**Hand-over after the visit: replacement drive motor with harness**

The customer builds small labelling and feeding machines and sells spares online. Owners fit the parts themselves, so a knocked connector or a wrongly wired lead comes straight back as a return. They want a two-phase stepper motor, NEMA 17 size, supplied with the harness for their machine. Volume is 100,000 a year. It is a middle-priced spare: reliable, no luxury.

**What it fits**
- 42 mm square frame, 22 mm h8 pilot 1.5 mm high, four M3 holes on a 31 mm square. Their screws enter up to 4 mm.
- 5 mm round shaft, 24 mm long in front for the pulley. A second 5 mm end, 15 mm long, stands out behind for a hand knob.
- Their driver is unipolar, 24 V, chopped to 1.2 A a phase.
- The machine's socket takes a round eight-pin plug with a screwed ring, 25 mm size.

**What it must do**
- 200 steps a turn.
- 0.30 Nm holding, 0.22 Nm running slowly; usable to 1,000 rpm.
- Carry 22 N across the front shaft tip and 10 N along it, without the rotor shifting.
- Stand still at full current in 50 °C air, bolted to a metal plate. Dry room, IP40.

**Limits**
- Nothing but the rear shaft more than 48 mm behind the mounting face.
- Motor without harness at most 350 g; it rides on a carriage.
- Harness at least 0.6 m long, and it must come off the motor by hand so that either can be replaced alone. The connection must take a 30 N pull.
- The frame must be earthed through the harness.
- It must survive a 0.8 m drop in its carton with the harness plugged in.

**Our side**
We are a small-motor works and do our own winding. The winding needles need a clear way 1.5 mm wide. We don't make bearings or connectors.

---

## What the brief loads

The hard case is 22 N at the shaft tip. The bearing centres lie 28 mm apart and the tip 29 mm beyond the front one. The front bearing therefore takes 22 × 57/28 = 45 N and the rear one 22 × 29/28 = 23 N, against a static rating of about 380 N. The shaft sees 22 × 29 = 638 Nmm, which is 52 MPa on 5 mm; stainless 303 endures about 240 MPa.

Heat is the other case. At standstill two half phases carry current: 2 × 1.2² × 3.0 Ω = 8.6 W cold, about 12 W at 120 °C.

## Two hundred steps in a 42 mm frame

| Choice | Taken | Rejected, and why |
|---|---|---|
| Principle | Hybrid: toothed steel rotor with one axial magnet | Permanent-magnet rotor: 200 steps need 100 poles, 0.8 mm each round a 26 mm rotor. Plain reluctance motor: without a magnet, reversing a phase changes nothing, and two phases alone can't set the direction |
| Stack | 23 mm | 18 mm: torque falls with length, 0.32 × 18/23 = 0.25 Nm |
| Centring the bells | Hubs in the stator bore | By the screws: 3.4 holes on M3 leave 0.2 mm of play, more than the air gap |
| Motor socket | Faces forward over the stack | Facing rearward: plug and lead bend reach about 49 mm behind the flange |
| Bells | Aluminium | Zinc: about 65 g more, so some 355 g |

The rotor has 50 teeth, and four steps a tooth give 200. Two cores of 18 sheets, each 9 mm long, stand half a tooth apart with a 1 mm ring magnet between them. The stator has eight poles of six teeth, and alternate poles form a phase. Pole teeth are pitched at 7.1° against the rotor's 7.2°, to lessen the detent.

Each stem is 3.2 mm wide, so the yoke must carry the flux of 1.6 mm. It is 2.1 mm thick behind the side poles.

## Winding for a unipolar driver

Each half phase needs its own wire. Two strands of 0.28 mm go on together, 40 turns a pole, so one pass winds both halves. Four poles in series give 160 turns × 0.068 m × 0.0172/0.0616 = 3.0 Ω. At 65 % fill the coil builds about 3.4 mm, which leaves the needle its 1.5 mm at the narrowest place. That fill is assumed: a winding trial must confirm it, or the wire must be thinner.

## Keeping 0.07 mm of air

Torque wants a small gap and the fits set its floor. Radially, the worst values are:
- hub (25.99 ±0.01) in bore (26 H6): 0.017 mm
- hub to bearing seat: 0.010 mm
- bearing in seat (16.012 ±0.007): 0.014 mm
- shaft bow under 22 N: 638 × 28²/(15.6 × 193,000 × 30.7) = 0.005 mm

That is 0.046 mm. A 0.07 mm gap leaves 0.024 for bearing play and run-out; a 0.05 mm gap would leave almost nothing. Hub and seat are turned in one chucking for this reason.

## Holding the rotor lengthwise

The shaft is ground to 5 mm h5 from end to end, with no shoulders. The cores slide along it and grip only on a knurl 5.04 mm over its crests. An estimated 2 kN presses a core on and the knurl holds about 5 Nm, both to be tested. Non-magnetic stainless steel keeps the shaft from shorting the magnet.

Plastic spacers pass thrust to two 625 bearings. A wave washer behind the rear bearing pushes the rotor forward with 60 N/mm × 0.4 mm = 24 N. A shim picked for each motor holds the washer's room within 0.1 mm, so the force stays between 18 and 30 N. A 10 N push never lifts the rotor off its seat. A much harder push flattens the washer after 0.25 mm, and the rear core still clears the hub by 0.75 mm.

## Pieces and how they are made

| Piece | Material | Process | What it asks of the shape |
|---|---|---|---|
| Front and rear bell | Aluminium A380 | Die-cast, then turned | 1.5° draft outside, 3.5° inside, 0.3 mm stock on turned faces |
| Stator sheets, 45 + 1 end sheet | Electrical steel M400-50A | Progressive die; bore honed, outside painted | Half-sheared pegs lock the sheets; the end sheet has holes |
| Rotor sheets, 34 + 2 end sheets | Electrical steel M400-50A | Progressive die; outside ground | Two index holes |
| Shaft | Stainless 303 | Sawn, turned, ground, knurled | One diameter |
| Insulators | PA66 V0, heat-stabilised | Moulded | Even 0.68 mm liner, 0.5° draft |
| Spacers | PA6-GF30 | Moulded | Plain rings |
| Socket housing | PBT-GF30 V0 | Moulded | Slides over the board |
| Terminal board | FR4, 1 mm | Etched and routed | Open notches for the wires |
| Film ring, label | PET | Die-cut | Flat |

At 100,000 a year the dies and moulds are justified.

Bought: bearings, magnet, shim, washer, screws, wire, cable, connectors, earth terminal with its bush, and sleeves.

## Eight wire ends to one plug

The wire ends wait on posts of the rear insulator, then pass through notches in the board to lands on its outer face, where the joints can be seen. A film ring keeps them off the bell. The header is a six-pin JST EH, rated 3 A against 1.2 A.

A hood covers the header and stands 5.4 mm above the frame. Two ledges in it, each overlapping the board by 0.8 mm, take the 30 N pull from the board, so its staked posts and the wire ends do not. The header's six pin joints still carry it, 5 N each. The hood's feet sit in a T-slot of the rear bell, and crush ribs clamp the hood against the stack.

Six leads and an earth lead run through heat-shrink tube and braid into a jacketed cable, about 0.75 m long, to the round plug. A flat earth tab sits under one longer tie screw, on a bush that fills the head pocket. It reaches past the bell's edge, where an insulated receptacle on the earth lead pushes on; a lug under that thread-locked screw could not be taken off by hand.

The harness turns sideways in front of the plug, and the earth lead lies beside the frame. Looped behind the motor, that lead would reach about 56 mm from the mounting face. It is about 80 mm long. With the six leads pulled taut, their cuff stands at most 33 + 20 = 53 mm from the receptacle, and 58 once the plug is out. That leaves 22 mm of slack, so a pull comes on the plug first.

## Closing the motor, and opening it again

1. Lock the stator sheets, push in the insulators, wind, stake and solder the board, and slide on the hood.
2. Press the cores on with the magnet between them. The index holes lie a quarter tooth off the gaps, so the core that is turned over stands half a tooth round on the same guide pins.
3. Grind and wash the rotor unmagnetised, pick the shim, and fit the bearings.
4. Build upward on the rear bell: film, washer, stator, rotor, front bell, screws.
5. Magnetise the closed motor with one pulse and test it.

An unmagnetised rotor enters its 0.07 mm gap without snatching and collects no grinding dust. In service the plug and the earth receptacle come off by hand, and all four tie screws stay tight.

## Verdict on each target

- **Mounting faces:** met, 42 mm frame, 22 h8 pilot 1.5 high, M3 on 31 mm. At their nominal length the tie screws leave 4.6 mm of hole for the mounting screws; one that is 0.5 mm too long still leaves 4.1. The 4 mm isn't shown for a short stack: its least length must be set, as the next shorter screws, M3x30, would hold by only 1.4 mm of thread.
- **Shaft ends:** met, 24 and 15 mm.
- **Driver:** met, two centre-tapped phases at 1.2 A.
- **Round plug:** eight pins and a screwed ring as asked; its fit in the machine's socket is to be tested, and the customer must give the pin order.
- **200 steps:** met.
- **0.30 Nm holding:** to be tested. The estimate is 0.32 cold and 0.30 hot, so there is no margin hot; if it falls short, stator and rotor need more sheets.
- **0.22 Nm running, 1,000 rpm:** to be tested. At 833 Hz and full current an estimated 3.4 mH takes about 21 V and the back-EMF about 20 V, a quarter cycle apart: 29 V from a 24 V supply. So torque falls off toward top speed, and the customer must say what the machine needs there.
- **22 N and 10 N:** met, by the workings above.
- **Full current at 50 °C:** to be tested. The winding is estimated at 120 °C and PA6 V0 lasts to about 100 °C. A driver that lowers its standstill current would spare it, but the brief asks for full current, so the insulators are a heat-stabilised PA66 V0 rated 130 °C. That is only 10 °C above an estimate, so the winding's temperature must be measured; a hotter one needs PPS insulators. The JST connector, rated to 85 °C, is also to be tested on the hot motor, and replaced by a higher-rated one if it gets hotter.
- **IP40:** to be tested. The shaft holes are open, and only the bearing shields close them.
- **48 mm:** met by the motor, 42.3 at the earth screw's head, and by the harness as it is laid, about 44 at its braid. The harness is loose, so whoever fits it has to lead it off sideways; it needs a clip there, which isn't in the model yet.
- **350 g:** met, about 290 (385 in all, less 95 for plugs, sleeves and earth terminal).
- **Harness:** length met, about 0.75 m against 0.6. Hand release met: the plug and the earth receptacle both pull off, and no screw is undone. Earth continuity to be tested. 30 N pull not shown: the plug holds by friction alone, so its pull-out force must be measured, and below 30 N it needs a latch.
- **Drop:** to be tested, once the carton is designed.
- **Cost:** still to be costed before release. The picked shim and eight soldered wire ends are the labour I accept for the small gap and the plug.

design.py (build123d, millimetres) builds the pieces and their assembly, and ends with product, the parts list, where each made piece names the folder of its shop programs. Its other words: bodies: what moves as one, the first standing still; joins: how the copies of a body hold; joints: a tree, each at 0 in the pose drawn; holds_by: the pair that keeps a setting, or hand, or load; flexible: thin and springy; cables: drawn only; order: each copy with the way it comes from, and how far; show: about six seconds of the product at work; set: formed after fitting; in_place: wound, tied or threaded where it sits; yearly: how many are made in a year; spec: the ratings, loads, sizes and flows of such a product; drives: what moves each axis; tools: tool points with their payload; tolerances: datums, sizes and fits that matter, by piece. Part 1 of 2:

FILE: design.py
"""Two-phase hybrid stepper motor, NEMA 17, 1.8 degrees, unipolar, double shaft, with its harness.

Motor coordinates: z along the shaft, 0 at the mounting flange; the body lies at -z, the socket at +y.
"""

import math

from build123d import *


# ---------------------------------------------------------------- frame
FRAME = 42  # NEMA 17 flange
HOLE_PITCH = 31  # NEMA 17 hole pattern
BELL_L = 8
SHEET = 0.5
STATOR_SHEETS = 46
STACK_L = STATOR_SHEETS * SHEET
STACK_FRONT = -BELL_L
STACK_REAR = STACK_FRONT - STACK_L
REAR_FACE = STACK_REAR - BELL_L
TIE_D, TIE_PITCH, TIE_HOLE = 3, 0.5, 3.4  # M3

# ---------------------------------------------------------------- stator sheet
STACK_CORNER_D, STACK_BLEND = 51, 2
BORE = 26
POLES = 8
POLE_STEP = 360 / POLES
YOKE_R = 18.9  # from the axis to the flats of the eight-sided opening
STEM_W = 3.2
SHOE_SPAN, SHOE_BACK = 38.2, 14.6  # degrees; from the axis
SLOT_MOUTH, SLOT_ROUND = 11.5, 0.25  # the slot punch begins inside the bore
POLE_TEETH, POLE_TOOTH_STEP = 6, 7.1  # degrees; just under the rotor's 7.2, to lessen the detent
POLE_GAP_W, POLE_GAP_DEEP = 1, 0.65  # leaves teeth of 0.38 pitch
DIMPLE_D, DIMPLE_H, DIMPLE_TIGHT = 1.6, 0.25, 0.02  # half-sheared pegs lock sheet to sheet
DIMPLE_AT = (18.1, 12)  # one on each side of every screw hole

# ---------------------------------------------------------------- rotor
AIR_GAP = 0.07  # outlasts the play of hubs, seats and bearings together
ROTOR_D = BORE - 2 * AIR_GAP
ROTOR_TEETH = 50  # 4 steps a tooth: 200 steps a turn
ROTOR_GAP_W, ROTOR_GAP_DEEP = 0.95, 0.85  # leaves teeth of 0.42 pitch
CORE_SHEETS = 18
CORE_L = CORE_SHEETS * SHEET
CORE_BORE = 5  # H7: it slides over the h5 shaft and grips only on the knurl
CORE_DIMPLES, CORE_DIMPLE_R = 4, 8
INDEX_D, INDEX_R = 2, 9  # two holes for the guide pins of the rotor press
INDEX_ANGLE = 360 / ROTOR_TEETH / 4  # they lie a quarter tooth off the gaps, so the core that is turned over stands half a tooth round
MAGNET_D, MAGNET_HOLE, MAGNET_T, MAGNET_ROUND = 24, 5.2, 1, 0.1  # about 0.35 mWb
ROTOR_MID, ROTOR_L = (STACK_FRONT + STACK_REAR) / 2, 2 * CORE_L + MAGNET_T
SHAFT_D, SHAFT_FRONT, SHAFT_CHAMFER = 5, 24, 0.5  # NEMA 17 shaft, ground h5 from end to end, which is also the bearings' seat
SHAFT_REAR = 15
SHAFT_L = SHAFT_FRONT - REAR_FACE + SHAFT_REAR
SHAFT_MID = SHAFT_REAR + ROTOR_MID - REAR_FACE  # from the rear tip to the magnet
KNURL_D, KNURL_L, KNURL_RAMP = 5.04, ROTOR_L, 0.3  # over the crests of a straight knurl: about 2 kN presses a core on, and it holds 5 N m
KNURL_RIDGES, KNURL_CREST, KNURL_DEEP = 20, 0.05, 0.12  # the crests flatten into the grooves, so the bores don't yield
SPACER_D, SPACER_HOLE, SPACER_L = 8, 5.2, 1.5
SHIM_D, SHIM_HOLE, SHIM_T = 10, 5.05, 1  # DIN 988; picked from 0.2 to 1.8 to suit the gauged stator and rotor, it holds WAVE_ROOM within 0.1
BEARING_D, BEARING_W, BEARING_EDGE = 16, 5, 0.3  # 625-ZZ
INNER_RING_D, SHIELD_D, SHIELD_DEEP, BEARING_PLAY, RACE_DEEP, RACE_W = 8.5, 12.6, 0.3, 0.02, 0.5, 2  # balls and cage as one ring
FRONT_BEARING_AT, REAR_BEARING_AT = ROTOR_L / 2 + SHIM_T + SPACER_L, ROTOR_L / 2 + SPACER_L  # from the magnet
WAVE_D, WAVE_HOLE, WAVE_T = 15.6, 12.8, 0.25
WAVE_FREE, WAVE_ROOM = 0.9, 0.5  # drawn free; bearing and bell squeeze it at 60 N/mm to 24 N of preload, and it springs back from flat

# ---------------------------------------------------------------- end bells (z = 0 on the stack, z = BELL_L outside)
BELL_CORNER_R, BELL_EDGE = 5.5, 0.8
DRAFT_OUT, DRAFT_IN, CAST_FILLET, CORE_END = 1.5, 3.5, 0.8, 0.6
STOCK = 0.3  # on turned faces
POCKET_R, POCKET_CORNER = 19.35, 1.5  # room for the winding
HUB_D, HUB_L, HUB_RELIEF = BORE - 0.01, 1, 0.25  # centres the bell in the stator's bore; 1 from the core, which the washer lets come 0.25 nearer
LEAD_IN = 0.3
SEAT_D = BEARING_D + 0.012  # the middle of G6: the outer rings slide
FRONT_SEAT = FRONT_BEARING_AT + BEARING_W - STACK_L / 2
REAR_SEAT = REAR_BEARING_AT + BEARING_W + WAVE_ROOM - STACK_L / 2
FRONT_POCKET, REAR_POCKET = 5.6, 6.4
PILOT_D, PILOT_BAND, PILOT_H = 22, 0.033, 1.5  # NEMA 17 pilot, h8
RELIEF_D, RECESS_D, RELIEF_DEEP = 33, 17, 0.3
DISH_D, DISH_DEEP = 13.6, 0.2  # a second step, round the notches
FRONT_HOLE = 8
REAR_HOLE = 7
NOTCH_W, NOTCH_SPAN = 3.6, 11.2
RING_ROOM_D, RING_ROOM_TOP = 13, 7.4  # clears the front bearing's inner ring
THREAD_MOUTH = 3.4
HEAD_POCKET_D, HEAD_POCKET_DEEP = 6.4, 2.4
BOSS_D, BOSS_FROM = 8.6, 4.75  # under the screw heads
CORED_HOLE = 3.2  # at the rim; it widens toward the head as the pocket narrows, so the wall between them stays about 1 thick
GATEWAY_W, GATEWAY_FROM = 22.4, 15.2  # the opening for the socket
KEEPER_W, KEEPER_FROM, KEEPER_TO = 24.4, 17.6, 19.6  # T-slot for the feet of the socket housing

# ---------------------------------------------------------------- insulators and winding, all
LINER_WALL, LINER_DRAFT = 0.68, 0.5  # an even wall that leans into the slot: 0.1 of play as it enters, snug when it is home
LINER_L, LINER_CORNER = STACK_L / 2 - 0.25, SLOT_ROUND + 0.15
LINER_TIP = LINER_WALL + 0.1  # from the steel to the winding, at the stack's middle
NEEDLE_GAP = 1.5  # between two cheeks, and between two full coils
CAP_H, CAP_ROUND = 0.65, 0.5  # over the end of each pole
CHEEK_T, CHEEK_H, CHEEK_CORNER = 0.8, 4.2, 1.5  # as wide as the coil, which it keeps out of the bore
CROWN_T, CROWN_H = 0.75, 4.5
POST_R, POST_BOSS_D, POST_D, POST_HEAD_D, POST_HEAD_H = 19, 2.1, 1.5, 2.3, 0.5  # two posts locate the board
WRAP_POST_D, WRAP_POST_H = 1.2, 1.4  # four more hold the starts and ends of the two phases until the board is on
WIRE_D, COIL_WIRES, COIL_FILL = 0.312, 2 * 40, 0.65  # 0.28 copper under its thickest enamel, needle-wound at random; 3 ohms a half phase
COIL_FROM = SHOE_BACK + LINER_TIP
COIL_H = YOKE_R - LINER_TIP - COIL_FROM
COIL_ROWS, COIL_BUILD = int(COIL_H / WIRE_D), COIL_WIRES * math.pi / 4 * WIRE_D**2 / (COIL_FILL * COIL_H)
COIL_FLARE = 0.5  # it builds up more toward the yoke, where the slot is wider
COIL_W, COIL_L = STEM_W + 2 * LINER_TIP, STACK_L + 2 * CAP_H  # its window
FILM_D, FILM_HOLE, FILM_T, FILM_TAB_W, FILM_TAB_TO = 34.8, 29.6, 0.2, 18, 20.7

# ---------------------------------------------------------------- board, socket and plug
BOARD_W, BOARD_FROM, BOARD_TO, BOARD_T, BOARD_ROUND, BOARD_HOLE = 19.4, 15.7, 25.2, 1, 0.8, 1.6
BOARD_FACE = STACK_REAR - CROWN_H
GUIDE_W, GUIDE_PITCH, GUIDE_TO = 1, 2, 18  # open notches lead the wire ends round to the board's outer face
LAND_Y = 20.6  # they are soldered there, outside the crown; the face toward the coil has no copper but the header's rings
PINS, PIN_PITCH, PIN_W, PIN_HOLE, PIN_Y = 6, 2.5, 0.64, 0.95, 23.5  # JST EH
HEADER_W, HEADER_T, HEADER_H, HEADER_BASE, HEADER_WALL, HEADER_Y = 17.5, 3.8, 6, 1.6, 0.55, PIN_Y - 0.3  # JST B6B-EH-A
PIN_H, PIN_TAIL = 5.1, 1.5  # tails clipped
PLUG_W, PLUG_L, PLUG_PLAY = 17, 6.5, 0.05  # JST EHR-6
CELL_W, CELL_T, CELL_FLOOR, CONTACT_L = 1.8, 2.2, 0.6, 5.2
HOOD_WALL, HOOD_TOP, HOOD_LIP, HOOD_PLAY, BACK_W = 1.1, 26.4, 1.3, 0.15, 25
SILL = FRAME / 2 + HOOD_PLAY
LEG_H, LEG_PLAY, LEG_L = 3, 0.05, REAR_POCKET - 0.1  # legs and feet fill the rear bell's opening and T-slot
CRUSH_D, CRUSH_TIGHT = 0.6, 0.04  # a rib on each leg, which the bell's floor crushes: the housing is clamped to the stack
BOARD_PLAY, LEDGE_PLAY = 0.1, 0.07  # a ledge on each side wall lies before the board and takes the plug's pull
PAD_PITCH, PAD_W = 16, 0.9  # two ribs behind the board take its push
LABEL_W, LABEL_L, LABEL_T, LABEL_ROUND = 19, 9, 0.1, 0.5
LABEL_AT = (1.5, -18.5)

# ---------------------------------------------------------------- screws and earth terminal
TIE_L, EARTH_TIE_L = 32, 35  # 3.4 and 3.1 of thread, which leaves over 4 for the mounting screws
HEAD_D, HEAD_H, HEAD_SIDE, HEAD_TOP_D, CROSS_W, CROSS_L, CROSS_DEEP = 5.6, 2.4, 1, 3.2, 0.7, 3, 1.5  # ISO 7045 M3
BUSH_D, BUSH_BORE, BUSH_L, BUSH_EDGE = 6, 3.2, 2.5, 0.15  # fills the head pocket under the earth tab
TAB_EYE_D, TAB_HOLE, TAB_W, TAB_T, TAB_TO = 6, 3.2, 2.8, 0.8, 13.5  # from the screw; it reaches past the bell's edge
CLIP_W, CLIP_H, CLIP_FROM, CLIP_L = 3.8, 2, 7.2, 6.8  # the receptacle that pushes on the tab
CRIMP_D, CRIMP_BORE, CRIMP_L = 3.2, 1.8, 4.5
BOOT_W, BOOT_H, BOOT_FROM, BOOT_L = 5.4, 4.6, 6.8, 14  # its insulation

# ---------------------------------------------------------------- round plug (z = 0 at its mouth, the cable at -z)
SHELL_D, SHELL_BORE, KEYWAY_W, KEYWAY_L = 24.5, 21.8, 2.2, 14
COLLAR_D, COLLAR_FROM, COLLAR_L = 29, 17, 2  # keeps the ring on
RING_D, RING_BORE, RING_FROM, RING_L, RING_LIP, RING_EDGE = 33.6, 30.5, 5.3, 16, 2, 0.5
RING_PITCH, RING_TURNS, RING_THREAD_FROM, RING_THREAD_DEEP = 1, 9, 1.5, 0.5  # its inside thread is drawn as rings
RIBS, RIB_D, RIB_W, RIB_FROM, RIB_L = 72, 35, 0.8, 0.8, 11
BARREL_D, BARREL_FROM, BARREL_TO, BARREL_WALL = 31, 21.6, 39, 2
NECK_D, NECK_FROM, NECK_TO = 15, 42, 51
EAR_W, EAR_T, EAR_GAP, CLAMP_SCREW_PITCH, CLAMP_SCREW_L = 41, 4, 1, 32, 8
INSERT_FROM, INSERT_L, SKIRT_FROM, SKIRT_T = 12, 9, 0.3, 0.4
CONTACT_D, CONTACT_CIRCLE, CONTACTS_ROUND, CONTACT_FROM, CUP_L = 1.6, 13, 7, 2.5, 4
ROUND_PLUG_AT, ROUND_PLUG_TURN = (-6, -20, 82), (-90, 90, 0)  # over the motor, which carries its weight

# ---------------------------------------------------------------- harness, in the product's coordinates
CABLE_D, LEAD_D, EARTH_D = 9, 1.2, 1.7
SLEEVE_WAY = [(-24.7, 1.4, 54), (-29.2, 8, 63.4), (-33, 16.7, 71.2), (-35.8, 27.1, 77.2), (-37.5, 38.7, 80.8), (-38.1, 51, 82)]  # sideways, within 48 of the mounting face
BUNDLE_D = 7.2  # the leads in their heat-shrink tube
CUFF_D, CUFF_L, CUFF_EDGE = 9, 4.5, 0.4
BRAID_FROM, JACKET_FROM = 18.5, 24  # from the mouth; the braid widens over the end of the cable's jacket
STRANDS, STRAND_W, STRAND_T, STRAND_WAVE, BRAID_LAY = 10, 1.7, 0.25, 0.4, 44


def polar(radius, angle):
    return radius * math.cos(math.radians(angle)), radius * math.sin(math.radians(angle))


def slope(angle):
    return math.tan(math.radians(angle))


TIE_SPOTS = [(x * HOLE_PITCH / 2, y * HOLE_PITCH / 2) for x, y in ((1, 1), (-1, -1), (1, -1), (-1, 1))]  # the last one holds the earth tab
STATOR_DIMPLES = [(x * a, y * b) for a, b in (DIMPLE_AT, DIMPLE_AT[::-1]) for x in (-1, 1) for y in (-1, 1)]
ROTOR_DIMPLES = [polar(CORE_DIMPLE_R, (k + 0.5) * 360 / CORE_DIMPLES) for k in range(CORE_DIMPLES)]
INDEX_SPOTS = [(0, side * INDEX_R) for side in (-1, 1)]
ROTOR_GAP_ANGLES = [90 + INDEX_ANGLE + k * 360 / ROTOR_TEETH for k in range(ROTOR_TEETH)]
POLE_GAP_ANGLES = [p * POLE_STEP + (k + 1 - POLE_TEETH / 2) * POLE_TOOTH_STEP for p in range(POLES) for k in range(POLE_TEETH - 1)]
POST_SPOTS = [polar(POST_R, 90 + side * POLE_STEP / 2) for side in (-1, 1)]
WRAP_SPOTS = [polar(POST_R, across + side * POLE_STEP / 2) for across in (0, 180) for side in (-1, 1)]
PIN_SPOTS = [((k - (PINS - 1) / 2) * PIN_PITCH, PIN_Y) for k in range(PINS)]
LAND_SPOTS = [(x, LAND_Y) for x, _ in PIN_SPOTS]
GUIDE_XS = [(k - (PINS - 1) / 2) * GUIDE_PITCH for k in range(PINS)]
CONTACT_SPOTS = [*(polar(CONTACT_CIRCLE / 2, 90 + (k + 0.5) * 360 / CONTACTS_ROUND) for k in range(CONTACTS_ROUND)), (0, 0)]
UP = (Align.CENTER, Align.CENTER, Align.MIN)
DOWN = (Align.CENTER, Align.CENTER, Align.MAX)


# ================================================================ sketches that several pieces share
def octagon(flat_r, corner_r=0):
    with BuildSketch() as shape:
        RegularPolygon(flat_r, POLES, major_radius=False, rotation=POLE_STEP / 2)
        if corner_r:
            fillet(shape.vertices(), corner_r)
    return shape.sketch


def both_sides(side):
    return [*side, *[(-x, y) for x, y in reversed(side)]]


def across_slot(points):
    """One side of a winding slot, beside the pole on +x, and its mirror image beside the next pole."""
    cos, sin = polar(1, POLE_STEP)
    return [*points, *((x * cos + y * sin, x * sin - y * cos) for x, y in reversed(points))]


def slot_side(inset, shoe_w):
    """From the shoe's back along the stem to the corner of the yoke, inset from the steel."""
    back, stem, yoke = SHOE_BACK + inset, STEM_W / 2 + inset, YOKE_R - inset
    side = across_slot([(back, shoe_w / 2), (back, stem), (yoke, stem)])
    return [*side[:3], (yoke, yoke * slope(POLE_STEP / 2)), *side[3:]]


def winding_slot():
    near, far = across_slot([polar(SLOT_MOUTH, SHOE_SPAN / 2)])
    with BuildSketch() as slot:
        Polygon(near, *slot_side(0, 2 * SHOE_BACK * slope(SHOE_SPAN / 2)), far, align=None)
        fillet(slot.vertices(), SLOT_ROUND)
    return slot.sketch


def stator_outline():
    with BuildSketch() as outline:
        Rectangle(FRAME, FRAME)
        Circle(STACK_CORNER_D / 2, mode=Mode.INTERSECT)
        fillet(outline.vertices(), STACK_BLEND)
    return outline.sketch


def stator_section():
    with BuildSketch() as section:
        add(stator_outline())
        Circle(BORE / 2, mode=Mode.SUBTRACT)
        with PolarLocations(0, POLES):
            add(winding_slot(), mode=Mode.SUBTRACT)
        with Locations(*[Location(polar(BORE / 2, angle), angle) for angle in POLE_GAP_ANGLES]):
            SlotOverall(2 * POLE_GAP_DEEP, POLE_GAP_W, mode=Mode.SUBTRACT)
        with Locations(*TIE_SPOTS):
            Circle(TIE_HOLE / 2, mode=Mode.SUBTRACT)
    return section.sketch


def rotor_section():
    with BuildSketch() as section:
        Circle(ROTOR_D / 2)
        with PolarLocations(ROTOR_D / 2, ROTOR_TEETH, start_angle=ROTOR_GAP_ANGLES[0]):
            SlotOverall(2 * ROTOR_GAP_DEEP, ROTOR_GAP_W, mode=Mode.SUBTRACT)
        Circle(CORE_BORE / 2, mode=Mode.SUBTRACT)
        with Locations(*INDEX_SPOTS):
            Circle(INDEX_D / 2, mode=Mode.SUBTRACT)
    return section.sketch


# ================================================================ laminations
def lamination(section, dimples, last):
    """A peg above and a pit below lock each sheet to the next; the last sheet of a stack has holes instead."""
    with BuildPart() as sheet:
        extrude(section, amount=SHEET)
        with Locations(*dimples):
            Cylinder(DIMPLE_D / 2, SHEET if last else DIMPLE_H, align=UP, mode=Mode.SUBTRACT)
        if not last:
            with Locations(*[(x, y, SHEET) for x, y in dimples]):
                Cylinder((DIMPLE_D + DIMPLE_TIGHT) / 2, DIMPLE_H, align=UP)
    return sheet.part


def make_stator_sheet():
    return lamination(stator_section(), STATOR_DIMPLES, last=False)


def make_stator_end_sheet():
    return lamination(stator_section(), STATOR_DIMPLES, last=True)


def make_rotor_sheet():
    return lamination(rotor_section(), ROTOR_DIMPLES, last=False)


def make_rotor_end_sheet():
    return lamination(rotor_section(), ROTOR_DIMPLES, last=True)


# ================================================================ shaft and what sits on it
def make_shaft():
    land, crest = SHAFT_D / 2, KNURL_D / 2
    flank = 180 / KNURL_RIDGES - math.degrees(KNURL_CREST / KNURL_D)
    with BuildPart() as shaft:
        Cylinder(land, SHAFT_L, align=UP)
        chamfer(shaft.edges().filter_by(GeomType.CIRCLE), SHAFT_CHAMFER)
        with BuildSketch(Plane.XZ):  # the knurl's ends ramp up, and lead the cores on
            with Locations((0, SHAFT_MID)):
                end = [(0, KNURL_L / 2), (land, KNURL_L / 2), (crest, KNURL_L / 2 - KNURL_RAMP)]
                Polygon(*[(r, -z) for r, z in end], *reversed(end), align=None)
        revolve(axis=Axis.Z)
        with BuildSketch(Plane.XY.offset(SHAFT_MID)):
            with PolarLocations(0, KNURL_RIDGES):
                Polygon((crest - KNURL_DEEP, 0), polar(crest, -flank), (crest + KNURL_DEEP, 0), polar(crest, flank), align=None)
        extrude(amount=KNURL_L / 2, both=True, mode=Mode.SUBTRACT)
    return shaft.part


def make_shim():
    with BuildPart() as shim:
        Cylinder(SHIM_D / 2, SHIM_T, align=UP)
        Hole(SHIM_HOLE / 2)
    return shim.part


def make_spacer():
    with BuildPart() as spacer:
        Cylinder(SPACER_D / 2, SPACER_L, align=UP)
        Hole(SPACER_HOLE / 2)
        chamfer(spacer.edges().filter_by(GeomType.CIRCLE).group_by(SortBy.RADIUS)[0], LEAD_IN)
    return spacer.part


def make_magnet():
    with BuildPart() as magnet:
        Cylinder(MAGNET_D / 2, MAGNET_T, align=UP)
        Hole(MAGNET_HOLE / 2)
        fillet(magnet.edges().filter_by(GeomType.CIRCLE), MAGNET_ROUND)
    return magnet.part


def raceway(play):
    """The edge between a bearing's rings: the balls, drawn as one with the outer ring, run in the inner ring's groove."""
    land, mid = INNER_RING_D / 2 + play, BEARING_W / 2
    with BuildSketch(Plane.XZ) as inside:
        with BuildLine():
            Polyline((land, mid + RACE_W / 2), (land, BEARING_W), (0, BEARING_W), (0, 0), (land, 0), (land, mid - RACE_W / 2))
            SagittaArc((land, mid - RACE_W / 2), (land, mid + RACE_W / 2), RACE_DEEP)
        make_face()
    return inside.sketch


def make_inner_ring():
    with BuildPart() as ring:
        revolve(raceway(0), Axis.Z)
        Hole(SHAFT_D / 2)
        chamfer(ring.edges(Select.LAST).filter_by(GeomType.CIRCLE).filter_by(Plane.XY), BEARING_EDGE)
    return ring.part


def make_outer_ring():
    with BuildPart() as ring:
        Cylinder(BEARING_D / 2, BEARING_W, align=UP)
        chamfer(ring.edges().filter_by(GeomType.CIRCLE), BEARING_EDGE)
        with Locations((0, 0, 0), (0, 0, BEARING_W)):  # the shields
            Cylinder(SHIELD_D / 2, 2 * SHIELD_DEEP, mode=Mode.SUBTRACT)
        revolve(raceway(BEARING_PLAY), Axis.Z, mode=Mode.SUBTRACT)
    return ring.part


def make_wave_washer():
    wave = (WAVE_FREE - WAVE_T) / 2
    rims = [Edge.make_spline([(*polar(d / 2, a), wave + polar(wave, 3 * a)[0]) for a in range(0, 360, 10)], periodic=True) for d in (WAVE_HOLE, WAVE_D)]
    with BuildPart() as washer:
        extrude(Face.make_surface_from_curves(*rims), amount=WAVE_T, dir=(0, 0, 1))
    return washer.part


# ================================================================ end bells
def bell_block(height):
    """The drafted outside of a bell, from the stock on its rim up to height."""
    grow = STOCK * slope(DRAFT_OUT)
    with BuildPart() as block:
        with BuildSketch(Plane.XY.offset(-STOCK)):
            RectangleRounded(FRAME + 2 * grow, FRAME + 2 * grow, BELL_CORNER_R + grow)
        extrude(amount=height + STOCK, taper=DRAFT_OUT)
        fillet(block.edges().group_by(Axis.Z)[-1], BELL_EDGE)
    return block.part


def drafted(sketch, z_from, z_to, end_r=0):
    """A core or boss that narrows from z_from to z_to."""
    with BuildPart() as shape:
        with BuildSketch(Plane.XY.offset(z_from)):
            add(sketch)
        extrude(amount=z_to - z_from, taper=DRAFT_IN)
        if end_r:
            fillet(shape.edges().group_by(Axis.Z)[-1], end_r)
    return shape.part


def disc(d):
    with BuildSketch() as shape:
        Circle(d / 2)
    return shape.sketch


def bell_hub(pocket):
    tip, end = HUB_D / 2 + STOCK, -HUB_L - STOCK
    with BuildPart() as hub:
        with Locations((0, 0, end)):
            Cone(tip, tip + (pocket - end) * slope(DRAFT_IN), pocket - end, align=UP)
    return hub.part


def bell_body(height, pocket, seat):
    """What both castings share: the pocket for the winding, and in it the hub with its cored bearing seat."""
    with BuildPart() as room:
        add(drafted(octagon(POCKET_R, POCKET_CORNER), -STOCK, pocket))
        add(bell_hub(pocket), mode=Mode.SUBTRACT)
        fillet(room.edges().group_by(Axis.Z)[-1], CAST_FILLET)
    with BuildPart() as body:
        add(bell_block(height))
        add(bell_hub(pocket))
        add(room.part, mode=Mode.SUBTRACT)
        add(drafted(disc(BEARING_D - STOCK), -HUB_L - STOCK, seat - STOCK, CORE_END), mode=Mode.SUBTRACT)
    return body.part


def inner_cut(seat):
    """What the lathe takes from the stack side: rim, hub and bearing seat, in one chucking."""
    hub, bore, end = HUB_D / 2, SEAT_D / 2, -HUB_L
    with BuildSketch(Plane.XZ) as cut:
        Polygon((0, end - 1), (FRAME, end - 1), (FRAME, 0), (hub + 2, 0), (hub + 2, HUB_RELIEF), (hub, HUB_RELIEF), (hub, end + LEAD_IN), (hub - LEAD_IN, end),
                (bore + LEAD_IN, end), (bore, end + LEAD_IN), (bore, seat), (0, seat), align=None)
    return cut.sketch


def front_casting():
    top, floor = BELL_L + PILOT_H, BELL_L - RELIEF_DEEP
    with BuildSketch() as opening:
        Circle(FRONT_HOLE / 2)
        SlotOverall(NOTCH_SPAN, NOTCH_W)
    with BuildPart() as casting:
        add(bell_body(BELL_L + STOCK, FRONT_POCKET, FRONT_SEAT))
        add(drafted(disc(RELIEF_D + 2 * STOCK * slope(DRAFT_IN)), BELL_L + STOCK, floor), mode=Mode.SUBTRACT)
        add(drafted(disc(PILOT_D + 3 * STOCK), floor, top + STOCK))
        fillet(casting.edges(Select.LAST).filter_by(GeomType.CIRCLE).sort_by(Axis.Z)[0], CORE_END)
        add(drafted(disc(RECESS_D), top + STOCK, top - RELIEF_DEEP), mode=Mode.SUBTRACT)
        add(drafted(disc(DISH_D), top, top - RELIEF_DEEP - DISH_DEEP), mode=Mode.SUBTRACT)
        add(drafted(disc(RING_ROOM_D), FRONT_SEAT - STOCK, RING_ROOM_TOP, CORE_END), mode=Mode.SUBTRACT)
        add(drafted(opening.sketch, top - RELIEF_DEEP, RING_ROOM_TOP), mode=Mode.SUBTRACT)
    return casting.part


def make_front_bell():
    top, pilot, floor = BELL_L + PILOT_H, PILOT_D / 2, BELL_L - RELIEF_DEEP
    with BuildPart() as bell:
        add(front_casting())
        revolve(inner_cut(FRONT_SEAT), Axis.Z, mode=Mode.SUBTRACT)
        with BuildSketch(Plane.XZ):  # flange and pilot, turned
            Polygon((0, top), (pilot - LEAD_IN, top), (pilot, top - LEAD_IN), (pilot, floor), (pilot + 2, floor), (pilot + 2, BELL_L), (FRAME, BELL_L), (FRAME, top + 1), (0, top + 1), align=None)
        revolve(axis=Axis.Z, mode=Mode.SUBTRACT)
        with Locations(*[(x, y, BELL_L) for x, y in TIE_SPOTS]):  # tapped through: mounting screws in front, tie screws behind
            CounterSinkHole(TIE_D / 2, THREAD_MOUTH / 2, counter_sink_angle=90)
    return bell.part


def gateway(inset=0):
    """The opening for the socket and its T-slot, at the cast rim."""
    with BuildSketch() as opening:
        with Locations((0, GATEWAY_FROM + inset)):
            Rectangle(GATEWAY_W - 2 * inset, FRAME / 2, align=(Align.CENTER, Align.MIN))
        with Locations((0, KEEPER_FROM + inset)):
            Rectangle(KEEPER_W - 2 * inset, KEEPER_TO - KEEPER_FROM - 2 * inset, align=(Align.CENTER, Align.MIN))
    return opening.sketch


def screw_way(more=0):
    """The cored hole for a tie screw, with the pocket for its head."""
    seat = BELL_L - HEAD_POCKET_DEEP
    with BuildPart() as core:
        add(drafted(disc(HEAD_POCKET_D + more + 2 * HEAD_POCKET_DEEP * slope(DRAFT_IN)), BELL_L, seat - more))
        add(drafted(disc(CORED_HOLE + more + 2 * (seat + STOCK) * slope(DRAFT_IN)), seat, -STOCK))
    return core.part


def rear_casting():
    with BuildPart() as casting:
        add(bell_body(BELL_L, REAR_POCKET, REAR_SEAT))
        with Locations(*TIE_SPOTS):
            add(drafted(disc(BOSS_D), REAR_POCKET, BOSS_FROM))
            add(screw_way(), mode=Mode.SUBTRACT)
        add(drafted(gateway(), -STOCK, REAR_POCKET), mode=Mode.SUBTRACT)
        add(drafted(disc(REAR_HOLE), BELL_L, REAR_SEAT - STOCK), mode=Mode.SUBTRACT)
    return casting.part


def make_rear_bell():
    with BuildPart() as bell:
        add(rear_casting())
        revolve(inner_cut(REAR_SEAT), Axis.Z, mode=Mode.SUBTRACT)
    return bell.part


# ================================================================ insulators (z = 0 on the stack's end), coils, film
def cheek_w(back):
    """So far from the axis, a cheek this wide leaves the needle its gap."""
    return 2 * back * slope(POLE_STEP / 2) - NEEDLE_GAP / math.cos(math.radians(POLE_STEP / 2))


def pole_crown():
    """The cap over the end of the pole on +x, and the cheek behind its shoe."""
    back = SHOE_BACK + LINER_WALL
    side = [(x, cheek_w(x) / 2) for x in (back, back - CHEEK_T)]
    with BuildPart() as crown:
        with BuildSketch():
            Polygon(*side, *[(x, -y) for x, y in reversed(side)], align=None)
        extrude(amount=CHEEK_H, taper=LINER_DRAFT)
        chamfer(crown.edges().group_by(Axis.Z)[-1].sort_by(SortBy.LENGTH)[:2], CHEEK_CORNER)
        with BuildSketch(Plane.YZ.offset(back - CHEEK_T / 2)) as cap:
            Rectangle(STEM_W + 2 * LINER_WALL, CAP_H, align=(Align.CENTER, Align.MIN))
            fillet(cap.vertices().group_by(Axis.Y)[-1], CAP_ROUND)
        extrude(amount=YOKE_R - back)
    return crown.part


def slot_prism(inset, corner_r=0):
    """One slot, inset from the steel, narrowing from the stack's end to its middle."""
    with BuildPart() as prism:
        with BuildSketch() as slot:
            Polygon(*slot_side(inset, cheek_w(SHOE_BACK + inset) + NEEDLE_GAP / 2), align=None)
            if corner_r:
                fillet(slot.vertices().sort_by_distance((*polar(SHOE_BACK, POLE_STEP / 2), 0))[2:], corner_r)
        extrude(amount=-LINER_L, taper=LINER_DRAFT)
    return prism.part


def slot_room():
    """What the liner leaves of one slot, with the needle's way in from the bore."""
    with BuildPart() as room:
        with BuildSketch():
            with PolarLocations(BORE / 2, 1, start_angle=POLE_STEP / 2):
                Rectangle(YOKE_R - BORE / 2, NEEDLE_GAP, align=(Align.MIN, Align.CENTER))
        extrude(amount=-LINER_L, taper=LINER_DRAFT)
        add(slot_prism(LINER_WALL))
    return room.part


def make_front_insulator():
    with BuildPart() as liner:
        add(slot_prism(0, LINER_CORNER))
        add(slot_room(), mode=Mode.SUBTRACT)
    with BuildPart() as insulator:
        extrude(octagon(YOKE_R - LINER_WALL + CROWN_T), amount=CROWN_H, taper=LINER_DRAFT)
        extrude(octagon(YOKE_R - LINER_WALL), amount=CROWN_H, taper=-LINER_DRAFT, mode=Mode.SUBTRACT)
        with PolarLocations(0, POLES):
            add(pole_crown())
            add(liner.part)
    return insulator.part


def rear_insulator_blank(post_h):
    with BuildPart() as insulator:
        add(make_front_insulator())
        with BuildSketch(Plane.XY.offset(-LINER_L)):  # each post stands on a rib in its slot's corner
            with Locations(*POST_SPOTS, *WRAP_SPOTS):
                Circle(POST_BOSS_D / 2 + LINER_L * slope(LINER_DRAFT))
        extrude(amount=LINER_L + CROWN_H, taper=LINER_DRAFT)
        with Locations(*[(x, y, CROWN_H) for x, y in POST_SPOTS]):
            Cylinder(POST_D / 2, post_h, align=UP)
        with Locations(*[(x, y, CROWN_H) for x, y in WRAP_SPOTS]):
            Cylinder(WRAP_POST_D / 2, WRAP_POST_H, align=UP)
    return insulator.part


def make_rear_insulator():
    with BuildPart() as insulator:
        add(rear_insulator_blank(BOARD_T))
        with Locations(*[(x, y, CROWN_H + BOARD_T) for x, y in POST_SPOTS]):  # heat-staked over the board
            Cylinder(POST_HEAD_D / 2, POST_HEAD_H, align=UP)
    return insulator.part


def coil_row(build):
    with BuildPart() as row:
        with BuildSketch():
            RectangleRounded(COIL_W + 2 * build, COIL_L + 2 * build, CAP_ROUND + build)
        extrude(amount=COIL_H / COIL_ROWS)
        chamfer(row.edges().filter_by(Plane.XY), WIRE_D / 3)
    return row.part


def make_coil():
    with BuildPart() as coil:
        for k in range(COIL_ROWS):
            with Locations((0, 0, k * COIL_H / COIL_ROWS)):
                add(coil_row(COIL_BUILD + COIL_FLARE * (k / (COIL_ROWS - 1) - 0.5)))
        with BuildSketch():
            RectangleRounded(COIL_W, COIL_L, CAP_ROUND)
        extrude(amount=COIL_H, mode=Mode.SUBTRACT)
    return coil.part


def film_outline():
    with BuildSketch() as outline:
        Circle(FILM_D / 2)
        Rectangle(FILM_TAB_W, FILM_TAB_TO, align=(Align.CENTER, Align.MIN))  # covers the solder
        fillet(outline.vertices().filter_by(lambda v: v.Y > 1), LABEL_ROUND)
    return outline.sketch


def make_film_ring():
    with BuildPart() as film:
        extrude(film_outline(), amount=FILM_T)
        Hole(FILM_HOLE / 2)
    return film.part


def make_label():
    with BuildPart() as label:
        with BuildSketch():
            RectangleRounded(LABEL_W, LABEL_L, LABEL_ROUND)
        extrude(amount=LABEL_T)
    return label.part


# ================================================================ board and socket
def board_outline():
    with BuildSketch() as outline:
        with Locations((0, BOARD_FROM)):
            RectangleRounded(BOARD_W, BOARD_TO - BOARD_FROM, BOARD_ROUND, align=(Align.CENTER, Align.MIN))
        with Locations(*[(x, BOARD_FROM) for x in GUIDE_XS]):
            SlotOverall(2 * (GUIDE_TO - BOARD_FROM), GUIDE_W, rotation=90, mode=Mode.SUBTRACT)
    return outline.sketch


def make_board():
    with BuildPart() as board:
        extrude(board_outline(), amount=BOARD_T)
        for spots, d in ((POST_SPOTS, BOARD_HOLE), (PIN_SPOTS, PIN_HOLE)):
            with Locations(*spots):
                Hole(d / 2)
    return board.part


def hood_side(depth):
    """Half the housing's width so far behind the stack: it follows the draft of the bell's opening."""
    return GATEWAY_W / 2 - LEG_PLAY - (depth + STOCK) * slope(DRAFT_IN)


def socket_room():
    """For the header and, behind the two ledges, the board; open forward and downward."""
    header, board, ledge = HEADER_W / 2 + HOOD_PLAY, BOARD_W / 2 + BOARD_PLAY, CROWN_H - LEDGE_PLAY
    with BuildPart() as room:
        with BuildSketch(Plane.XY.offset(SILL - LEG_H)):
            Polygon(*both_sides([(board, -HOOD_LIP - 1), (board, ledge - HOOD_WALL), (header, ledge - HOOD_WALL), (header, ledge), (board, ledge), (board, REAR_POCKET + HOOD_PLAY)]), align=None)
        extrude(amount=HOOD_TOP - HOOD_WALL - SILL + LEG_H, taper=LINER_DRAFT)
    return room.part


def make_socket_housing():
    """z is up from the shaft, y back from the stack. It slides down over the board's edges; the rear bell then takes its feet."""
    back, roof = REAR_POCKET + HOOD_PLAY + HOOD_WALL, HOOD_TOP - HOOD_WALL
    with BuildPart() as pad:
        with BuildSketch(Plane.XY.offset(roof)):
            with Locations((0, CROWN_H + BOARD_T)):
                Rectangle(PAD_W, HOOD_WALL + PAD_W / 2, align=(Align.CENTER, Align.MIN))
        extrude(amount=SILL - roof, taper=LINER_DRAFT)
        chamfer(pad.edges().group_by(Axis.Z)[0].sort_by(Axis.Y)[0], 2 * LEAD_IN)
    with BuildPart() as housing:
        with BuildSketch(Plane((0, 0, 0), x_dir=(-1, 0, 0), z_dir=(0, 1, 0))):  # legs and feet
            add(gateway(LEG_PLAY + STOCK * slope(DRAFT_IN)))
        extrude(amount=LEG_L, taper=DRAFT_IN)
        split(bisect_by=Plane.XY.offset(SILL - LEG_H))
        split(bisect_by=Plane.XY.offset(SILL), keep=Keep.BOTTOM)
        with BuildSketch(Plane.XY.offset(SILL)):  # hood and back plate
            Polygon(*both_sides([(hood_side(-HOOD_LIP), -HOOD_LIP), (hood_side(REAR_POCKET), REAR_POCKET), (BACK_W / 2, REAR_POCKET), (BACK_W / 2, back)]), align=None)
        extrude(amount=HOOD_TOP - SILL, taper=LINER_DRAFT)
        add(socket_room(), mode=Mode.SUBTRACT)
        with GridLocations(PAD_PITCH, 0, 2, 1):
            add(pad.part)
        with Locations((0, REAR_POCKET + CRUSH_TIGHT - CRUSH_D / 2, SILL)):
            with GridLocations(hood_side(LEG_L) + BOARD_W / 2 + BOARD_PLAY, 0, 2, 1):
                Cylinder(CRUSH_D / 2, LEG_H, align=DOWN)
    return housing.part


def make_header():
    with BuildPart() as header:
        with Locations((0, HEADER_Y)):
            Box(HEADER_W, HEADER_T, HEADER_H, align=UP)
        with Locations((0, HEADER_Y + HEADER_WALL, HEADER_BASE)):
            Box(HEADER_W - 2 * HEADER_WALL, HEADER_T, HEADER_H, align=UP, mode=Mode.SUBTRACT)
        with Locations(*PIN_SPOTS):
            Box(PIN_W, PIN_W, 2 * HEADER_H, mode=Mode.SUBTRACT)
    return header.part


def make_header_pins():
    with BuildPart() as pins:
        with Locations(*[(x, y, -PIN_TAIL) for x, y in PIN_SPOTS]):
            Box(PIN_W, PIN_W, PIN_TAIL + PIN_H, align=UP)
    return pins.part


def make_motor_plug():
    """z = 0 at the end that meets the header's floor."""
    sunk = HEADER_H - HEADER_BASE
    with BuildPart() as plug:
        with Locations((0, HEADER_Y + (HEADER_WALL + PLUG_PLAY) / 2)):
            Box(HEADER_W - 2 * (HEADER_WALL + PLUG_PLAY), HEADER_T - HEADER_WALL - PLUG_PLAY, sunk, align=UP)
        with Locations((0, HEADER_Y, sunk)):
            Box(PLUG_W, HEADER_T, PLUG_L - sunk, align=UP)
        chamfer(plug.edges().group_by(Axis.Z)[-1], LEAD_IN)
        with Locations(*[(x, y, CELL_FLOOR) for x, y in PIN_SPOTS]):
            Box(CELL_W, CELL_T, PLUG_L, align=UP, mode=Mode.SUBTRACT)
        with Locations(*PIN_SPOTS):
            Box(PIN_HOLE, PIN_HOLE, 2 * CELL_FLOOR, mode=Mode.SUBTRACT)
    return plug.part


def make_plug_contacts():
    with BuildPart() as contacts:
        with Locations(*[(x, y, CELL_FLOOR) for x, y in PIN_SPOTS]):
            Box(CELL_W, CELL_T, CONTACT_L, align=UP)
        with Locations(*PIN_SPOTS):  # they grip the pins
            Box(PIN_W - 0.02, PIN_W - 0.02, PIN_H - HEADER_BASE + LEAD_IN, align=UP, mode=Mode.SUBTRACT)
    return contacts.part


# ================================================================ screws and earth terminal
def make_pan_screw(length):
    with BuildPart() as screw:
        with BuildSketch(Plane.XZ):
            with BuildLine():
                Polyline((HEAD_TOP_D / 2, HEAD_H), (0, HEAD_H), (0, -length), (TIE_D / 2 - LEAD_IN, -length), (TIE_D / 2, LEAD_IN - length), (TIE_D / 2, 0), (HEAD_D / 2, 0), (HEAD_D / 2, HEAD_SIDE))
                TangentArc((HEAD_D / 2, HEAD_SIDE), (HEAD_TOP_D / 2, HEAD_H), tangent=(0, 1))
            make_face()
        revolve(axis=Axis.Z)
        with BuildSketch(Plane.XY.offset(HEAD_H)):
            Rectangle(CROSS_L, CROSS_W)
            Rectangle(CROSS_W, CROSS_L)
        extrude(amount=-CROSS_DEEP, mode=Mode.SUBTRACT)
    return screw.part


def make_earth_bush():
    with BuildPart() as bush:
        Cylinder(BUSH_D / 2, BUSH_L, align=UP)
        Hole(BUSH_BORE / 2)
        chamfer(bush.edges().filter_by(GeomType.CIRCLE), BUSH_EDGE)
    return bush.part


def make_earth_tab():
    with BuildPart() as tab:
        with BuildSketch() as flat:
            Circle(TAB_EYE_D / 2)
            Rectangle(TAB_TO, TAB_W, align=(Align.MIN, Align.CENTER))
            fillet(flat.vertices().group_by(Axis.X)[-1], LEAD_IN)
            Circle(TAB_HOLE / 2, mode=Mode.SUBTRACT)
        extrude(amount=TAB_T)
    return tab.part


def make_earth_receptacle():
    with BuildPart() as clip:
        with BuildSketch(Plane.YZ.offset(CLIP_FROM)):
            with Locations((0, TAB_T / 2)):
                Rectangle(CLIP_W, CLIP_H)
                Rectangle(TAB_W + 0.1, TAB_T - 0.02, mode=Mode.SUBTRACT)  # it grips the tab
        extrude(amount=CLIP_L)
        with BuildSketch(Plane.YZ.offset(CLIP_FROM + CLIP_L)):
            with Locations((0, TAB_T / 2)):
                Circle(CRIMP_D / 2)
                Circle(CRIMP_BORE / 2, mode=Mode.SUBTRACT)
        extrude(amount=CRIMP_L)
    return clip.part


def make_receptacle_sleeve():
    with BuildPart() as sleeve:
        with BuildSketch(Plane.YZ.offset(BOOT_FROM)):
            with Locations((0, TAB_T / 2)):
                RectangleRounded(BOOT_W, BOOT_H, 1)
        extrude(amount=BOOT_L)
        with BuildSketch(Plane.YZ.offset(BOOT_FROM)):
            with Locations((0, TAB_T / 2)):
                Rectangle(CLIP_W + 0.06, CLIP_H + 0.06)
        extrude(amount=CLIP_FROM + CLIP_L - BOOT_FROM, mode=Mode.SUBTRACT)
        with BuildSketch(Plane.YZ.offset(CLIP_FROM + CLIP_L)):
            with Locations((0, TAB_T / 2)):
                Circle(CRIMP_D / 2 + 0.03)
        extrude(amount=BOOT_L, mode=Mode.SUBTRACT)
    return sleeve.part


# ================================================================ round plug
CLAMP_MID = -(NECK_FROM + NECK_TO) / 2


def clamp_half(side):
    """One of the two eared saddles that grip the cable."""
    length = NECK_TO - NECK_FROM
    with BuildPart() as half:
        with BuildSketch(Plane.XZ):
            with Locations((0, CLAMP_MID)):
                SlotOverall(EAR_W, length)
        extrude(amount=EAR_GAP / 2 + EAR_T, both=True)
        fillet(half.edges().filter_by(Plane.XZ).filter_by(lambda e: abs(e.center().Y) > EAR_T), 1)
        with Locations((0, 0, CLAMP_MID)):
            Cylinder(NECK_D / 2, length)
        with Locations(*[Location((x * CLAMP_SCREW_PITCH / 2, 0, CLAMP_MID), (90, 0, 0)) for x in (-1, 1)]):
            Hole((TIE_HOLE if side > 0 else TIE_D) / 2)
        Hole(CABLE_D / 2)
        split(bisect_by=Plane((0, side * EAR_GAP / 2, 0), z_dir=(0, side, 0)))
    return half.part


def make_plug_shell():
    shell, bore, barrel = SHELL_D / 2, SHELL_BORE / 2, BARREL_D / 2
    collar_to, room = COLLAR_FROM + COLLAR_L, barrel - BARREL_WALL
    with BuildPart() as body:
        with BuildSketch(Plane.XZ):
            Polygon((bore, 0), (bore, -BARREL_FROM - BARREL_WALL), (room, -BARREL_FROM - BARREL_WALL), (room, BARREL_WALL - BARREL_TO), (CABLE_D / 2, -BARREL_TO - 1), (CABLE_D / 2, -NECK_FROM),
                    (NECK_D / 2, -NECK_FROM), (barrel, -BARREL_TO), (barrel, -BARREL_FROM), (shell, -BARREL_FROM), (shell, -collar_to), (COLLAR_D / 2, -collar_to),
                    (COLLAR_D / 2, -COLLAR_FROM), (shell, -COLLAR_FROM), (shell, 0), align=None)
        revolve(axis=Axis.Z)
        chamfer(body.edges().group_by(Axis.Z)[-1], LEAD_IN)
        with Locations((0, shell, 0)):
            Box(KEYWAY_W, shell, KEYWAY_L, align=DOWN, mode=Mode.SUBTRACT)
        add(clamp_half(-1))
    return body.part


def make_plug_saddle():
    return clamp_half(1)


def make_coupling_ring():
    with BuildPart() as ring:
        with Locations((0, 0, -RING_FROM)):
            Cylinder(RING_D / 2, RING_L, align=DOWN)
            CounterBoreHole(SHELL_D / 2 + 0.1, RING_BORE / 2, RING_L - RING_LIP - 0.2)
        chamfer(ring.edges().group_by(Axis.Z)[-1], RING_EDGE)
        with BuildSketch(Plane.XZ):
            with Locations(*[(RING_BORE / 2, -RING_FROM - RING_THREAD_FROM - k * RING_PITCH) for k in range(RING_TURNS)]):
                Polygon((0, 0), (-RING_THREAD_DEEP, -3 * RING_PITCH / 8), (-RING_THREAD_DEEP, -RING_PITCH / 2), (0, -7 * RING_PITCH / 8), align=None)
        revolve(axis=Axis.Z)
        with BuildSketch(Plane.XY.offset(-RING_FROM - RIB_FROM)):
            with PolarLocations(RIB_D / 2, RIBS):
                RectangleRounded(RIB_D - RING_D, RIB_W, RIB_W / 3, align=(Align.MAX, Align.CENTER))
        extrude(amount=-RIB_L)
    return ring.part


def make_plug_insert():
    with BuildPart() as insert:
        with Locations((0, 0, -SKIRT_FROM)):
            Cylinder(SHELL_BORE / 2, INSERT_FROM + INSERT_L - SKIRT_FROM, align=DOWN)
        Cylinder(SHELL_BORE / 2 - SKIRT_T, INSERT_FROM, align=DOWN, mode=Mode.SUBTRACT)  # leaves a skirt that lines the shell
        with Locations((0, SHELL_BORE / 2, 0)):
            Box(KEYWAY_W, KEYWAY_W, KEYWAY_L, align=DOWN, mode=Mode.SUBTRACT)
        with Locations(*CONTACT_SPOTS):
            Hole(CONTACT_D / 2)
    return insert.part


def make_plug_pins():
    with BuildPart() as pins:
        with Locations(*[(x, y, -CONTACT_FROM) for x, y in CONTACT_SPOTS]):
            Cylinder(CONTACT_D / 2, INSERT_FROM + INSERT_L + CUP_L - CONTACT_FROM, align=DOWN)
        fillet(pins.edges().group_by(Axis.Z)[-1], 0.45 * CONTACT_D)
    return pins.part


# ================================================================ sleeves (origin at the heat-shrink tube's mouth)
SLEEVE_PATH = Edge.make_spline([Vector(p) - Vector(SLEEVE_WAY[0]) for p in SLEEVE_WAY])
SLEEVE_L = SLEEVE_PATH.length


def sleeve_plane(run):
    way = SLEEVE_PATH % (run / SLEEVE_L)
    return Plane(SLEEVE_PATH @ (run / SLEEVE_L), x_dir=way.cross(Vector(1, 0, 1)).cross(way), z_dir=way)


def bundle_d(run):
    """What the braid lies on."""
    return min(BUNDLE_D + (CABLE_D - BUNDLE_D) * (run - BRAID_FROM) / (JACKET_FROM - BRAID_FROM), CABLE_D)


def make_shrink_cuff():
    with BuildPart() as cuff:
        Cylinder(CUFF_D / 2, CUFF_L, align=UP)
        Hole(BUNDLE_D / 2)
        fillet(cuff.edges().filter_by(GeomType.CIRCLE).group_by(SortBy.RADIUS)[-1], CUFF_EDGE)
    return cuff.part


def make_braid():
    """Flat strands, half of them wound each way, pass over and under each other."""
    step = BRAID_LAY / (4 * STRANDS)
    planes = [(run, sleeve_plane(run)) for run in (BRAID_FROM + k * step for k in range(int((SLEEVE_L - BRAID_FROM) / step)))]
    strands = []
    for hand in (1, -1):
        for start in range(STRANDS):
            sections = []
            for k, (run, plane) in enumerate(planes):
                angle = 360 * (start / STRANDS + hand * k * step / BRAID_LAY)
                radius = bundle_d(run) / 2 + STRAND_T / 2 + STRAND_WAVE * (1 + hand * math.cos(k * math.pi / 2))
                out, round_ = Vector(*polar(1, angle)), Vector(*polar(hand, angle + 90))
                across = (round_ * BRAID_LAY - Vector(0, 0, 2 * math.pi * radius)).normalized() * (STRAND_W / 2)
                corners = [out * (radius + r * STRAND_T / 2) + across * a for r, a in ((-1, -1), (1, -1), (1, 1), (-1, 1))]
                sections.append(Wire.make_polygon([plane.from_local_coords(c) for c in corners]))
            strands.append(Solid.make_loft(sections))
    return Part(strands)


# ================================================================ places
MOTOR = Plane((0, 0, FRAME / 2), x_dir=(0, 1, 0), z_dir=(1, 0, 0)).location
ROUND_PLUG = Pos(ROUND_PLUG_AT) * Rot(0, 0, ROUND_PLUG_TURN[0]) * Rot(0, ROUND_PLUG_TURN[1], 0) * Rot(0, 0, ROUND_PLUG_TURN[2])
SLEEVE = Pos(SLEEVE_WAY[0])


def forward(z, x=0, y=0):
    return MOTOR * Pos(x, y, z)


def backward(z, x=0, y=0):
    return MOTOR * Pos(x, y, z) * Rot(0, 180, 0)


def pole(k):
    """Pole 0 lies under the socket; even poles are phase A, odd poles phase B. Within a phase the coils are wound left and right by turns."""
    return MOTOR * Rot(0, 0, k * POLE_STEP)

FRONT_CORE = forward(ROTOR_MID + MAGNET_T / 2)
REAR_CORE = backward(ROTOR_MID - MAGNET_T / 2)  # turned over, its index holes in line with the front core's
BEARINGS = [forward(ROTOR_MID + FRONT_BEARING_AT), backward(ROTOR_MID - REAR_BEARING_AT)]
HEAD_SEATS = [backward(REAR_FACE + HEAD_POCKET_DEEP, x, y) for x, y in TIE_SPOTS]
TAB = HEAD_SEATS[-1] * Pos(0, 0, BUSH_L)

if __name__ == "__main__":
    stator_sheet, rotor_sheet, rotor_end_sheet = make_stator_sheet(), make_rotor_sheet(), make_rotor_end_sheet()
    coil, spacer, inner_ring, outer_ring = make_coil(), make_spacer(), make_inner_ring(), make_outer_ring()
    tie_screw, clamp_screw = make_pan_screw(TIE_L), make_pan_screw(CLAMP_SCREW_L)
    assembly = Compound(children=[
        forward(STACK_FRONT) * make_front_bell(),  # Front bell-1
        backward(STACK_REAR) * make_rear_bell(),  # Rear bell-1
        *[forward(STACK_REAR + k * SHEET) * stator_sheet for k in range(STATOR_SHEETS - 1)],  # Stator sheet
        forward(STACK_FRONT - SHEET) * make_stator_end_sheet(),  # Stator end sheet-1
        forward(STACK_FRONT) * make_front_insulator(),  # Front insulator-1
        backward(STACK_REAR) * make_rear_insulator(),  # Rear insulator-1
        *[pole(k) * Pos(0, COIL_FROM, ROTOR_MID) * Rot(-90, 0, 0) * coil for k in range(POLES)],  # Coil
        forward(BOARD_FACE - BOARD_T) * make_board(),  # Terminal board-1
        forward(BOARD_FACE) * make_header(),  # Header-1
        forward(BOARD_FACE) * make_header_pins(),  # Header pins-1
        forward(STACK_REAR) * Rot(-90, 0, 0) * make_socket_housing(),  # Socket housing-1
        forward(STACK_REAR - REAR_POCKET) * make_film_ring(),  # Film ring-1
        forward(SHAFT_FRONT - SHAFT_L) * make_shaft(),  # Shaft-1
        *[core * Pos(0, 0, k * SHEET) * rotor_sheet for core in (FRONT_CORE, REAR_CORE) for k in range(CORE_SHEETS - 1)],  # Rotor sheet
        *[core * Pos(0, 0, CORE_L - SHEET) * rotor_end_sheet for core in (FRONT_CORE, REAR_CORE)],  # Rotor end sheet
        forward(ROTOR_MID - MAGNET_T / 2) * make_magnet(),  # Magnet-1
        FRONT_CORE * Pos(0, 0, CORE_L) * make_shim(),  # Shim-1
        *[place * Pos(0, 0, -SPACER_L) * spacer for place in BEARINGS],  # Spacer
        *[place * inner_ring for place in BEARINGS],  # Bearing inner ring
        *[place * outer_ring for place in BEARINGS],  # Bearing outer ring
        BEARINGS[1] * Pos(0, 0, BEARING_W + (WAVE_ROOM - WAVE_FREE) / 2) * make_wave_washer(),  # Wave washer-1
        *[seat * tie_screw for seat in HEAD_SEATS[:-1]],  # Tie screw
        HEAD_SEATS[-1] * make_earth_bush(),  # Earth bush-1
        TAB * make_earth_tab(),  # Earth tab-1
        TAB * make_earth_receptacle(),  # Earth receptacle-1
        TAB * make_receptacle_sleeve(),  # Receptacle sleeve-1
        TAB * Pos(0, 0, TAB_T) * make_pan_screw(EARTH_TIE_L),  # Earth screw-1
        forward(LABEL_AT[1], LABEL_AT[0], FRAME / 2) * Rot(-90, 0, 0) * make_label(),  # Label-1
        forward(BOARD_FACE + HEADER_BASE) * make_motor_plug(),  # Motor plug-1
        forward(BOARD_FACE + HEADER_BASE) * make_plug_contacts(),  # Plug contacts-1
        SLEEVE * sleeve_plane(0).location * make_shrink_cuff(),  # Shrink cuff-1
        SLEEVE * make_braid(),  # Braid-1
        ROUND_PLUG * make_plug_shell(),  # Round plug shell-1
        ROUND_PLUG * make_plug_insert(),  # Round plug insert-1
        ROUND_PLUG * make_plug_pins(),  # Round plug pins-1
        ROUND_PLUG * make_coupling_ring(),  # Coupling ring-1
        ROUND_PLUG * make_plug_saddle(),  # Cable saddle-1
        *[ROUND_PLUG * Pos(x * CLAMP_SCREW_PITCH / 2, EAR_GAP / 2 + EAR_T, CLAMP_MID) * Rot(-90, 0, 0) * clamp_screw for x in (-1, 1)],  # Saddle screw
    ])


# ================================================================ wiring
def at(place, *point):
    return (place * Pos(*point)).position


def cable(d, finish, points, start=None, end=None):
    """A smooth run through the points, which leaves along start and arrives along end."""
    points = [Vector(p) for p in points]
    legs = [(b - a).normalized() for a, b in zip(points, points[1:])]
    ways = [Vector(start) if start else legs[0], *(a + b for a, b in zip(legs, legs[1:])), Vector(end) if end else legs[-1]]
    return {"d": d, "finish": finish, "through": [["stator", list(p), list(w.normalized())] for p, w in zip(points, ways)]}


def way(place, *direction):
    return at(place, *direction) - place.position


def in_sleeve(run, x=0, y=0):
    return at(SLEEVE * sleeve_plane(run).location, x, y, 0)


COIL_WAY = [*((11 * k / 12 - 38, 150 + 52 * polar(1, 30 * k)[1], 44 + 38 * polar(1, 30 * k)[0]) for k in range(19)),  # a turn and a half beside the motor
            (-20.5, 127.8, 10.7), (-18, 109.4, 24.1), (-14, 98, 44), (-10, 86.6, 63.9), (-7.2, 68.2, 77.3)]  # and up to the round plug
EARTH_WAY = [(-20.5, -0.7, 53), (-18, -5.5, 51), (-20, -12, 48), (-22, -21, 45.5), (-23.5, -31, 42.5), (-24, -40.3, 40), (-26.3, -45.8, 39), (-31.7, -48, 38), (-37.2, -45.8, 37)]  # with slack, so that a pull comes on the plug first
PHASES = [((0, 6, 4, 2), (0, 1), (0, 2), 15.6), ((7, 5, 3, 1), (5, 4), (5, 3), 16.2)]  # poles in winding order; lands of the two starts and of the two ends; radius of the run
COIL_TOP = STACK_REAR - CAP_H - COIL_BUILD
WIRE_LEVEL, END_RUN_R = STACK_REAR - CHEEK_H - WIRE_D / 2, 15  # crossovers and wire ends run inside the board's edge
SHRINK_FINISH = "#3c3c3e rubber"
LEAD_COLOURS = ["white", "orange", "blue", "yellow", "red", "black"]
LEAD_SEATS = [0, 1, 3, 2, 4, 5]  # round the bundle: blue crosses over yellow


def lead(k):
    x, y = PIN_SPOTS[k]
    start = at(forward(BOARD_FACE + HEADER_BASE), x, y, CELL_FLOOR + CONTACT_L)
    place, cross = polar(LEAD_D, (LEAD_SEATS[k] - (PINS - 1) / 2) * 360 / PINS), LEAD_SEATS[k] - k
    bend = start + Vector(4.6 + cross * LEAD_D / 2, cross * PIN_PITCH - 0.1 * x, 4.4)
    return cable(LEAD_D, f"{LEAD_COLOURS[k]} plastic", [start, bend, in_sleeve(CUFF_L, *place)], start=(1, 0, 0), end=sleeve_plane(CUFF_L).z_dir)


def round_crown(radius, angle_from, angle_to):
    steps = max(round(abs(angle_to - angle_from) / 15), 2)
    angles = [angle_from + (angle_to - angle_from) * k / steps for k in range(steps + 1)]
    return [at(MOTOR, *polar(radius, angle), WIRE_LEVEL if k else COIL_TOP) for k, angle in enumerate(angles)]


def pole_angle(k):
    return (90 + k * POLE_STEP + 90) % 360 - 90


def crossover(pole_from, radius):
    """The pair of strands goes on to the next pole of its phase."""
    points = round_crown(radius, pole_angle(pole_from), pole_angle(pole_from) - 2 * POLE_STEP)
    return cable(0.5, "copper", [*points[:-1], points[-1] + Vector(COIL_TOP - WIRE_LEVEL, 0, 0)])
